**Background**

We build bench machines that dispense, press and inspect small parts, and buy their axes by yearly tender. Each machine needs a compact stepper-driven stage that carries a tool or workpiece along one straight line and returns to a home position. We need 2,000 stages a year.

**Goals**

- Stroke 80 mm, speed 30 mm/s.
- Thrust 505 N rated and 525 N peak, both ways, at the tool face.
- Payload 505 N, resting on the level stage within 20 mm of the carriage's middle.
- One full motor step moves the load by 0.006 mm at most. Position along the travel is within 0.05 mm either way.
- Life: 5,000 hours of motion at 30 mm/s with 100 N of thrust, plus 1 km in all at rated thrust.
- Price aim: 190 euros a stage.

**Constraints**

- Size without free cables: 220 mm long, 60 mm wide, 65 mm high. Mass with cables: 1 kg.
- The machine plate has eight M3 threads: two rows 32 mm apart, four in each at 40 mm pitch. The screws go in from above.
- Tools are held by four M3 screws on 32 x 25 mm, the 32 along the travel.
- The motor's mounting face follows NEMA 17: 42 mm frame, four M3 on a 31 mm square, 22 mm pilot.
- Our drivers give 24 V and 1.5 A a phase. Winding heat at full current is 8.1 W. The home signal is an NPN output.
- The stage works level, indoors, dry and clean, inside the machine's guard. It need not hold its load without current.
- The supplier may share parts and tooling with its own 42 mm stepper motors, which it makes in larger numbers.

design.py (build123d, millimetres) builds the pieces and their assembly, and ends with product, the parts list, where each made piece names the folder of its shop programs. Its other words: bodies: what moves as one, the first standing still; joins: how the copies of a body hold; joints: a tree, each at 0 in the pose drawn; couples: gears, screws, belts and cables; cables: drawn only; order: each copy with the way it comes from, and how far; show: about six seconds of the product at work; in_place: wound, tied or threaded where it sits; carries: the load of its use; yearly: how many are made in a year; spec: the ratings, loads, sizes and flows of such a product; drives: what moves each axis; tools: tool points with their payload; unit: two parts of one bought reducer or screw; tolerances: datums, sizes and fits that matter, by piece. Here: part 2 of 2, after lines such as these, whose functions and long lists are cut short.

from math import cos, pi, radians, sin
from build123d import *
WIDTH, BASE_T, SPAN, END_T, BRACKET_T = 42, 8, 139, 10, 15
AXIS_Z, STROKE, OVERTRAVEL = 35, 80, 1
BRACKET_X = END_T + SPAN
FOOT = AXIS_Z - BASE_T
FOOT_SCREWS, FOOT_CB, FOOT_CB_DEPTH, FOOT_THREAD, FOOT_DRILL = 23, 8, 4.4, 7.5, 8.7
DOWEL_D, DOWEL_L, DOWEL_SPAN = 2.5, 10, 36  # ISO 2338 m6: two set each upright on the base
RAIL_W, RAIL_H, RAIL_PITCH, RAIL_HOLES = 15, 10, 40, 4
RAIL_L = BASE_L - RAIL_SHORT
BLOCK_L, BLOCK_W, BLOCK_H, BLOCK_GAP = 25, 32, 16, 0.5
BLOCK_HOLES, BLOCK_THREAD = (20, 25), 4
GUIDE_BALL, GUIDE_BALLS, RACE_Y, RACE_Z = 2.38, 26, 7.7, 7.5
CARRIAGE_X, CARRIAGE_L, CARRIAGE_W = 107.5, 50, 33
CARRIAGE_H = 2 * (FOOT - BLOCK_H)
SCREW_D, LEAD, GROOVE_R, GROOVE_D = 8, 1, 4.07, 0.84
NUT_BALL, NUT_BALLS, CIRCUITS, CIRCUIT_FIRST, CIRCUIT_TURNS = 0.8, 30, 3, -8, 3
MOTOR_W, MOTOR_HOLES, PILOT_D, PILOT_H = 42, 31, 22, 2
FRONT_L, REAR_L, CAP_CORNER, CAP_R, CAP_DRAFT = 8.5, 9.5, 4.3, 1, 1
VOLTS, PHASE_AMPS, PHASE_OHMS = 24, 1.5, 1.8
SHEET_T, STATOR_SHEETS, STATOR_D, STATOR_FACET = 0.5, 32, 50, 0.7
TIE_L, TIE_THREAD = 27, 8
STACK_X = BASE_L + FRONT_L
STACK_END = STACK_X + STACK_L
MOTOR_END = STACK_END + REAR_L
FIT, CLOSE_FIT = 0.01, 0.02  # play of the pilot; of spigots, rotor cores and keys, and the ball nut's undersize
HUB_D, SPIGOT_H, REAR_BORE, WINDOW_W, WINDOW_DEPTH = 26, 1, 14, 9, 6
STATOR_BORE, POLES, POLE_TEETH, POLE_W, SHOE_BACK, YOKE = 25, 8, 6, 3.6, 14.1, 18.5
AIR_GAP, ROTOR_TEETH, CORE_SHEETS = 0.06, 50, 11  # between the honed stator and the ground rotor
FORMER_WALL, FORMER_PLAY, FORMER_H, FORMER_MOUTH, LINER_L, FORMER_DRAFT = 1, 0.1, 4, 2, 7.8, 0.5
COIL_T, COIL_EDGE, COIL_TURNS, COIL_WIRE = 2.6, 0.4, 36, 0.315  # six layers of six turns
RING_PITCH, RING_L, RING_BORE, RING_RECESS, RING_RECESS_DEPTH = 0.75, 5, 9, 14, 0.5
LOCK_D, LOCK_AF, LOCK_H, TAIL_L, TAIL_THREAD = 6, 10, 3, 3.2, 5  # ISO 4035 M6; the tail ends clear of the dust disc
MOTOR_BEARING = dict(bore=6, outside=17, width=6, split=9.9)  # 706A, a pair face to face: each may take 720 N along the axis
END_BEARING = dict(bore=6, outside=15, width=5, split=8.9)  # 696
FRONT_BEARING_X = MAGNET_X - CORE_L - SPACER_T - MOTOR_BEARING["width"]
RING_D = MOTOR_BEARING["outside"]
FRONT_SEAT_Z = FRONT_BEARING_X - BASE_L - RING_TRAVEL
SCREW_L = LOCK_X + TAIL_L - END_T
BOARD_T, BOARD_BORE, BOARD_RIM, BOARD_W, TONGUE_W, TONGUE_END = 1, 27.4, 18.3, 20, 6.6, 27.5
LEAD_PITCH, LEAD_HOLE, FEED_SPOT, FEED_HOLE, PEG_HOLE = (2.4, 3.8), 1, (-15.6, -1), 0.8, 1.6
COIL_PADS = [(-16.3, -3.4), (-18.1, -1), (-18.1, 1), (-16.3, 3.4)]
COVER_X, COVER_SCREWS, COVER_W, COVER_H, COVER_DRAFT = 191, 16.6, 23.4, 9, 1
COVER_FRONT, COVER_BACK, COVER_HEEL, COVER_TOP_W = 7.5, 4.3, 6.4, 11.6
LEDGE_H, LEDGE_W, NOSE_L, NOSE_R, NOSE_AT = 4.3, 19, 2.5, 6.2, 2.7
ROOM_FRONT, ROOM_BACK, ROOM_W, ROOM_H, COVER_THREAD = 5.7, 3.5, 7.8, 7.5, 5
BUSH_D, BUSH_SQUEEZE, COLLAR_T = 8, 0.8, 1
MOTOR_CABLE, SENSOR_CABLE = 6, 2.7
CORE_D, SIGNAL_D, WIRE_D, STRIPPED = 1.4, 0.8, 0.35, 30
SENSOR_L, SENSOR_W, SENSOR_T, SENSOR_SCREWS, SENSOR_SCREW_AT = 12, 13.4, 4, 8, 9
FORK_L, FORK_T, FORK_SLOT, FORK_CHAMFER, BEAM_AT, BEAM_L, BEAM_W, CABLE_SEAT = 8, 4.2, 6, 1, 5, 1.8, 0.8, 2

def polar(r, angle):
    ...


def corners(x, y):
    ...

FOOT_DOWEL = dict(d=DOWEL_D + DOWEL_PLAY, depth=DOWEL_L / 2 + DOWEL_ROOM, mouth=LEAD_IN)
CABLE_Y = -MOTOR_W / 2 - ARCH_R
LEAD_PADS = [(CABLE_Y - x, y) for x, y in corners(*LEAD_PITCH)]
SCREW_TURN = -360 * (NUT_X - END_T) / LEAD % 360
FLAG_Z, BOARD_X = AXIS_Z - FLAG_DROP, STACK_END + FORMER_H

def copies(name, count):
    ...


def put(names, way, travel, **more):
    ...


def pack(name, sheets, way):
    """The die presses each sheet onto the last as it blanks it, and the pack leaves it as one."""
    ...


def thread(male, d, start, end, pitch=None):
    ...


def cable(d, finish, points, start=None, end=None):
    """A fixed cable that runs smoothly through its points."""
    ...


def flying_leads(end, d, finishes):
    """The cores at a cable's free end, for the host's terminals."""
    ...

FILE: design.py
def in_motor(x, r, angle):
    """A point about the screw's axis; the angle counts from the outlet's side."""
    y, z = polar(r, 180 + angle)
    return x, y, AXIS_Z + z


def series_link(pole):
    """From a coil to the next of its phase, over the front end of the coil between."""
    r, angle = COIL_R + (pole % 2 - 0.5) * 0.8, pole * 360 / POLES
    over = [in_motor(COIL_FRONT - 1.2, r, angle + a) for a in (8, 30, 60, 82)]
    return cable(WIRE_D, "copper", [in_motor(COIL_FRONT, r, angle), *over, in_motor(COIL_FRONT, r, angle + 90)])


def winding_end(pad, *over):
    """From a coil, over the points given as radius and angle, to its pad."""
    y, z = COIL_PADS[pad]
    return cable(WIRE_D, "copper", [in_motor(COIL_REAR, *over[0]), *[in_motor(BOARD_X + BOARD_T + 0.9, *spot) for spot in over[1:]],
                                    (BOARD_X + BOARD_T, y, AXIS_Z + z)])


def feed_through(pad):
    """From the coil under the board, up through it and over to its pad."""
    (y, z), top, to = FEED_SPOT, BOARD_X + BOARD_T, COIL_PADS[pad][0]
    way = [(COIL_REAR, y, REAR), (top, y, REAR), (top + (y - to) / 2, (y + to) / 2, SIDE), (top, to, FRONT)]
    return {"d": WIRE_D, "finish": "copper", "through": [["frame", [x, y, AXIS_Z + z], heading] for x, y, heading in way]}


def upright_limits(thickness, bore):
    """The bore's place over the foot and between the dowels, which sets the screw's line."""
    foot, dowels = [(FOOT_SCREWS + DOWEL_SPAN) / 4, -FOOT, thickness / 2], [[s * DOWEL_SPAN / 2, DOWEL_L / 4 - FOOT, thickness / 2] for s in (-1, 1)]
    return {"general": "ISO 2768-mK", "datums": [foot, *dowels],
            "features": [{"at": [0, 0, 3 * thickness / 4], "d": bore, "size": "H7", "position": 0.02, "ra": 0.8}, {"at": foot, "place": 0.015},
                         *[{"at": spot, "d": FOOT_DOWEL["d"], "size": "H7", "position": 0.02} for spot in dowels]]}


def made(folder, material, finish, **more):
    return {"folder": folder, "material": material, "finish": finish, **more}


UP, DOWN, REAR, FRONT, SIDE = [0, 0, 1], [0, 0, -1], [1, 0, 0], [-1, 0, 0], [0, -1, 0]
FAR = END_T + OVERTRAVEL + CARRIAGE_L / 2 - CARRIAGE_X
HOME = FAR + STROKE
KEY_SIDE = [0, *(round(v) for v in polar(1, SCREW_TURN))]
# The motor holds 0.26 N m and has about 0.11 N m left at top speed on 24 V; peak thrust takes 0.093 N m.
# The rated load is for short duty: the nut lasts about 6 km at that thrust, and 5000 hours at top speed with 115 N.
RATED, PEAK, SPEED = 505, 525, 30  # N, N, mm/s
LOAD_FACE = [CARRIAGE_X, 0, AXIS_Z + CARRIAGE_H / 2]
GUIDE = f"miniature linear guide MGN15C, rail {RAIL_L}"
BALL_SCREW = "ball screw 8 x 1 C7 with flanged nut, ends machined"
THRUST_BEARING = "angular contact ball bearing 706A, 6 x 17 x 6, 30 degrees"
ANODISED, BLACK_STEEL = "black anodised", "blackened steel"
CORE_STEEL = "electrical steel M400-50A"  # the strip comes with its insulating coat
BLOCK = ["Guide block-1", *copies("Return cap", 2), *copies("Side seal", 2), *copies("Wiper", 2), *copies("Wiper screw", 4), *copies("Guide balls", 2)]
NUT = ["Ball nut-1", *copies("Deflector", CIRCUITS), *copies("Nut balls", CIRCUITS)]
STATOR_PACK = [*copies("Stator sheet", STATOR_SHEETS - 1), "Stator end sheet-1"]
ROTOR_SHEETS = copies("Rotor sheet", 2 * (CORE_SHEETS - 1))
FRONT_CORE, REAR_CORE = [*ROTOR_SHEETS[:CORE_SHEETS - 1], "Rotor end sheet-1"], [*ROTOR_SHEETS[CORE_SHEETS - 1:], "Rotor end sheet-2"]
COIL_R, COIL_FRONT, COIL_REAR = (SHOE_BACK + YOKE) / 2, STACK_X - FORMER_WALL - COIL_T, STACK_END + FORMER_WALL + COIL_T
MOTOR_RUN = [(COVER_X - ROOM_FRONT + COLLAR_T + 1, CABLE_Y, AXIS_Z), (COVER_X - COVER_FRONT - NOSE_L, CABLE_Y, AXIS_Z), (172.5, -26.5, 34.3), (164, -32.5, 29.5),
             (159.5, -42, 21.5), (161.5, -52, 14), (166.5, -62.5, 8), (172.5, -83.5, 3.2), (175, -109, 3), (176.5, -133, 3), (185, -156, 3),
             (218, -172, 3), (252, -156, 3), (264, -125, 3), (264, -90, 3), (264, 82, 3)]  # 500 long with its leads
SENSOR_RUN = [(BRACKET_X + SENSOR_L - CABLE_SEAT, -(WIDTH + SENSOR_T) / 2, AXIS_Z), (161.5, -23, 35), (167.5, -22.8, 32.8), (171.5, -23.5, 26), (174.5, -30, 14.5),
              (179, -40, 7.5), (185.5, -53.5, 3), (194, -77, 1.5), (201, -93, 1.4), (222, -102, 1.4), (241, -85, 1.4), (244, -55, 1.4), (244, 85, 1.4)]
MOTOR_CORES = ("green plastic", "red plastic", "#e8a0a0 plastic", "#a0d8a0 plastic")  # B+, A+, A-, B-; the last two are striped white
SENSOR_CORES = ("brown plastic", "blue plastic", "black plastic", "white plastic")

product = {
    "name": "NEMA 17 ball screw linear stage, 80 mm stroke",
    "yearly": 2000,  # the motor's dies and moulds also serve the maker's other 42 mm steppers
    "pieces": {
        "Base": made("base", "aluminium 6061-T6", ANODISED),
        "End plate": made("end_plate", "aluminium 6061-T6", ANODISED),
        "Motor bracket": made("motor_bracket", "aluminium 6061-T6", ANODISED),
        "Carriage": made("carriage", "aluminium 6061-T6", ANODISED),
        "Flag": made("flag", "steel DC01", BLACK_STEEL),
        "Front cap": made("front_cap", "aluminium A380", "black paint",
                          threads=[thread(False, RING_D, (0, 0, -PILOT_H), (0, 0, FRONT_SEAT_Z), RING_PITCH)]),
        "Rear cap": made("rear_cap", "aluminium A380", "black paint"),
        "Stator sheet": made("stator_sheet", CORE_STEEL, BLACK_STEEL),
        "Stator end sheet": made("stator_end_sheet", CORE_STEEL, BLACK_STEEL),
        "Rotor sheet": made("rotor_sheet", CORE_STEEL, "steel"),
        "Rotor end sheet": made("rotor_end_sheet", CORE_STEEL, "steel"),
        "Coil former": made("coil_former", "PBT-GF30", "white plastic"),
        "Junction board": made("junction_board", "FR4", "green plastic"),
        "Rotor spacer": made("rotor_spacer", "stainless steel 303", "stainless steel"),
        "Preload ring": made("preload_ring", "brass C360", "brass", threads=[thread(True, RING_D, (0, 0, 0), (0, 0, RING_L), RING_PITCH)]),
        "Outlet cover": made("outlet_cover", "PA6-GF30", "black plastic"),
        "Rail": {"bought": GUIDE, "material": "steel", "finish": "steel"},
        "Guide block": {"bought": GUIDE, "material": "steel", "finish": "stainless steel",
                        "threads": [thread(False, 3, (x, y, BLOCK_H), (x, y, BLOCK_H - BLOCK_THREAD)) for x, y in corners(*BLOCK_HOLES)]},
        "Return cap": {"bought": GUIDE, "material": "acetal (POM)", "finish": "black plastic"},
        "Side seal": {"bought": GUIDE, "material": "acetal (POM)", "finish": "black plastic"},
        "Wiper": {"bought": GUIDE, "material": "steel", "finish": "stainless steel"},
        "Wiper screw": {"bought": GUIDE, "material": "steel", "finish": "stainless steel"},
        "Guide balls": {"bought": GUIDE, "material": "steel", "finish": "chrome"},
        "Ball screw": {"bought": BALL_SCREW, "material": "steel", "finish": "stainless steel",
                       "threads": [thread(True, LOCK_D, (0, 0, SCREW_L - TAIL_THREAD), (0, 0, SCREW_L))]},
        "Ball nut": {"bought": BALL_SCREW, "material": "steel", "finish": "steel"},
        "Deflector": {"bought": BALL_SCREW, "material": "acetal (POM)", "finish": "black plastic"},
        "Nut balls": {"bought": BALL_SCREW, "material": "steel", "finish": "chrome"},
        # Only the wire is bought: the maker winds it on the poles
        "Coil": {"bought": f"stepper motor winding, {COIL_TURNS} turns of enamelled wire {COIL_WIRE}, 0.45 ohm 1.5 A", "material": "copper",
                 "finish": "copper", "grams": 1.4},
        "Magnet": {"bought": "NdFeB ring 22 x 6.1 x 1.5, N35SH, axially poled", "finish": "nickel", "grams": 4},
        "Sensor": {"bought": "fork photo sensor, slot 6, NPN, 5 to 24 V 15 mA, with cable", "material": "PBT-GF30", "finish": "black plastic", "grams": 2},
        "Rotor bearing inner": {"bought": THRUST_BEARING, "material": "steel", "finish": "steel"},
        "Rotor bearing outer": {"bought": THRUST_BEARING, "material": "steel", "finish": "steel"},
        "End bearing inner": {"bought": "BEARING 696"},
        "End bearing outer": {"bought": "BEARING 696"},
        "Rotor key": {"bought": "parallel key DIN 6885 A 2 x 2 x 5", "material": "steel", "finish": "steel"},
        "Strain relief": {"bought": "strain relief grommet for cable 6", "material": "rubber", "finish": "black rubber"},
        "Lock nut": {"bought": "ISO4035 M6"},
        "E clip": {"bought": "DIN6799 4", "finish": BLACK_STEEL},
        "Dowel": {"bought": "ISO2338 2.5x10", "finish": "stainless steel"},
        "Foot screw": {"bought": "ISO4762 M4x10", "finish": BLACK_STEEL},
        "Rail screw": {"bought": "ISO4762 M3x12", "finish": BLACK_STEEL},
        "Carriage screw": {"bought": "ISO4762 M3x20", "finish": BLACK_STEEL},
        "Flange screw": {"bought": "ISO4762 M3x10", "finish": "stainless steel"},
        "Motor screw": {"bought": "ISO7045 M3x16", "finish": BLACK_STEEL},
        "Tie screw": {"bought": "motor tie screw M3, 27 long, cross-recessed pan head", "material": "steel", "finish": BLACK_STEEL,
                      "threads": [thread(True, 3, (0, 0, TIE_THREAD - TIE_L), (0, 0, -TIE_L))]},
        "Sensor screw": {"bought": "ISO7045 M2.5x8", "finish": BLACK_STEEL},
        "Flag screw": {"bought": "ISO7045 M2x5", "finish": BLACK_STEEL},
        "Cover screw": {"bought": "ISO7045 M2x6", "finish": BLACK_STEEL},
        "Label": {"bought": "self-adhesive film oval 21 x 11.5", "material": "PET", "finish": "white plastic"},
        "Dust disc": {"bought": "self-adhesive film disc 20.5", "material": "PET", "finish": "white plastic"},
    },
    "bodies": {
        "frame": ["Base-1"],
        "carriage": ["Carriage-1", *BLOCK, *NUT, *copies("Carriage screw", 4), *copies("Flange screw", 4), "Flag-1", *copies("Flag screw", 2)],
        "rotor": ["Ball screw-1", *FRONT_CORE, *REAR_CORE, *copies("Rotor key", 2), "Magnet-1", *copies("Rotor spacer", 2),
                  *copies("Rotor bearing inner", 2), "Lock nut-1", "End bearing inner-1", "E clip-1"],
    },
    "joins": [
        *[[a, b, "press"] for sheets in (STATOR_PACK, FRONT_CORE, REAR_CORE) for a, b in zip(sheets, sheets[1:])],  # the interlocks
        *[[dowel, "Base-1", "press"] for dowel in copies("Dowel", 4)],
        ["Lock nut-1", "Ball screw-1", "glue"],  # thread locker
        ["Preload ring-1", "Front cap-1", "glue"],  # thread locker, which keeps the preload set
        ["Junction board-1", "Coil former-2", "glue"],
        ["Label-1", "Rear cap-1", "glue"],
        ["Dust disc-1", "Rear cap-1", "glue"],
    ],
    # The range is the controller's; the uprights stop the carriage 1 beyond each end. The host guards the open screw and the gaps that close.
    "joints": [
        {"name": "travel", "type": "slide", "on": "frame", "moves": "carriage", "at": [CARRIAGE_X, 0, BASE_T + RACE_Z], "axis": REAR, "range": [FAR, HOME]},
        {"name": "screw", "type": "hinge", "on": "frame", "moves": "rotor", "at": [FRONT_BEARING_X, 0, AXIS_Z], "axis": REAR},
    ],
    "couples": [{"follows": "screw", "drive": "travel", "ratio": -360 / LEAD, "between": ["Ball screw-1", "Ball nut-1"], "unit": True}],
    "drives": [{"joint": "travel", "by": ["Stator sheet-8", "Rotor sheet-8"], "rated": RATED, "peak": PEAK, "speed": SPEED, "brake": False}],
    # The payload is the rated load, borne on a level stage within 20 of the block's middle. There is no brake: upright, the host holds the load.
    "tools": [{"on": "Carriage-1", "at": LOAD_FACE, "payload_kg": round(RATED / 9.81, 1)}],
    # Supply: the host's 24 V rail, 4 A, feeds its two-phase chopper driver (1.5 A a phase) through its stop button, and the sensor (15 mA).
    # Motor: driver - cable 4 x 0.3 mm2 - junction board - coils 1, 3, 5, 7 (A, red pair) and 2, 4, 6, 8 (B, green pair), each four in series
    # and wound in turn one way and the other.
    # Sensor: its own cable; brown 5 to 24 V, blue 0 V, black NPN output to the controller's home input, white unused. No brake, encoder or fan.
    "cables": [
        cable(MOTOR_CABLE, "black rubber", MOTOR_RUN),
        *[cable(CORE_D, finish, [(MOTOR_RUN[0][0], y, AXIS_Z + z), (BOARD_X, y, AXIS_Z + z)]) for finish, (y, z) in zip(MOTOR_CORES, LEAD_PADS)],
        feed_through(1),
        winding_end(2, (COIL_R, -90), (15.4, -74), (14.6, -50), (14.5, -25), (14.8, -12)),
        winding_end(0, (COIL_R, 54), (16.1, 40), (15.9, 24)),
        winding_end(3, (COIL_R, -54), (16.1, -40), (15.9, -24)),
        *[series_link(pole) for pole in range(POLES - 2)],
        cable(SENSOR_CABLE, "black rubber", SENSOR_RUN),
        *flying_leads(MOTOR_RUN[-1], CORE_D, MOTOR_CORES), *flying_leads(SENSOR_RUN[-1], SIGNAL_D, SENSOR_CORES),
    ],
    # A transfer sleeve, 7.3 x 6.1, keeps the nut's balls in. It is slid over the screw's tip, the nut is run off it, and it is taken away.
    # The preload ring is turned onto the front bearing with 0.15 N m, about 50 N, and locked.
    # The dowels set both uprights, and a gauge laid on them sets the rail parallel within 0.02 while its screws are tightened.
    # The flange screws go in snug, so the nut centres itself on the screw as the carriage is screwed to the block, near the motor.
    # They are tightened last, with a hex key, while the carriage stands 25 from home.
    # All screws take thread locker; the foot screws are class 12.9, at 3 N m.
    "order": [
        pack("stator pack", STATOR_PACK, REAR), pack("front core", FRONT_CORE, FRONT), pack("rear core", REAR_CORE, REAR),
        {"group": "stator", "steps": [
            {"put": ["@stator pack"]},
            put("Coil former-1", FRONT, 15), put("Coil former-2", REAR, 15),
            {"put": copies("Coil", POLES), "in_place": "wound"},
            put("Junction board-1", REAR, 10)]},
        {"group": "slide", "steps": [
            {"put": ["Carriage-1"]}, put(NUT, REAR, 20), put(copies("Flange screw", 4), REAR, 15),
            put("Flag-1", SIDE, 15), put(copies("Flag screw", 2), SIDE, 15)]},
        {"group": "drive", "steps": [
            {"put": ["Ball screw-1"]},
            put(["Rotor bearing inner-1", "Rotor bearing outer-1"], REAR, 35), put("Rotor spacer-1", REAR, 30),
            put("Rotor key-1", KEY_SIDE, 5), put("@front core", REAR, 30), put("Magnet-1", REAR, 30),
            put("Rotor key-2", KEY_SIDE, 5), put("@rear core", REAR, 30), put("Rotor spacer-2", REAR, 30),
            put(["Rotor bearing inner-2", "Rotor bearing outer-2"], REAR, 15), put("Lock nut-1", REAR, 10),
            put("Front cap-1", FRONT, 180), put("@stator", REAR, 40), put("Rear cap-1", REAR, 20), put(copies("Tie screw", 4), REAR, 35),
            put("Preload ring-1", FRONT, 175), put("Strain relief-1", SIDE, 15), put("Outlet cover-1", SIDE, 15), put(copies("Cover screw", 2), SIDE, 15),
            put("Dust disc-1", REAR, 5), put("Label-1", UP, 5),
            put("Motor bracket-1", FRONT, 170), put(copies("Motor screw", 4), FRONT, 25),
            put("Sensor-1", SIDE, 15), put(copies("Sensor screw", 2), SIDE, 15),
            put("@slide", FRONT, 145, lead=LEAD, at=[0, 0, AXIS_Z]),
            put(["End bearing inner-1", "End bearing outer-1"], FRONT, 15), put("E clip-1", UP, 15), put("End plate-1", FRONT, 20)]},
        {"put": ["Base-1"]}, put(copies("Dowel", 4), UP, 15),
        put(["Rail-1", *BLOCK], UP, 20),
        put(["Rail screw-1", "Rail screw-2", "Rail screw-4"], UP, 25),
        put("Rail screw-3", UP, 25, aside={name: [-RAIL_PITCH, 0, 0] for name in BLOCK}),
        put("@drive", UP, 40), put(copies("Foot screw", 4), DOWN, 20), put(copies("Carriage screw", 4), UP, 30),
    ],
    "show": [{"move": {"travel": HOME}, "seconds": 0.6}, {"move": {"travel": FAR}, "seconds": STROKE / SPEED, "steady": True},
             {"move": {"travel": FAR / 2}, "seconds": 1.8}, {"move": {"travel": 0}, "seconds": 1.8}],
    "tolerances": {
        "End plate": upright_limits(END_T, END_BEARING["outside"]),
        "Motor bracket": upright_limits(BRACKET_T, PILOT_D),
        "Front cap": {"features": [{"at": [(PILOT_D - FIT) / 2, 0, -PILOT_H / 2], "size": "h6", "position": 0.02},
                                   {"at": [MOTOR_BEARING["outside"] / 2, 0, FRONT_L - SPIGOT_H], "size": "H7", "position": 0.02}]},
    },
    "carries": [{"on": ["Carriage-1"], "newtons": RATED}],
    "spec": {"grams": 880, "size": [MOTOR_END, None, AXIS_Z + MOTOR_W / 2], "volts": VOLTS, "watts": 2 * PHASE_AMPS ** 2 * PHASE_OHMS,
             "mates": [["Motor bracket-1", "NEMA 17"], ["Front cap-1", "NEMA 17"]],
             "loads": [{"on": "Carriage-1", "newtons": PEAK, "way": way, "at": LOAD_FACE} for way in (FRONT, REAR)]},
}
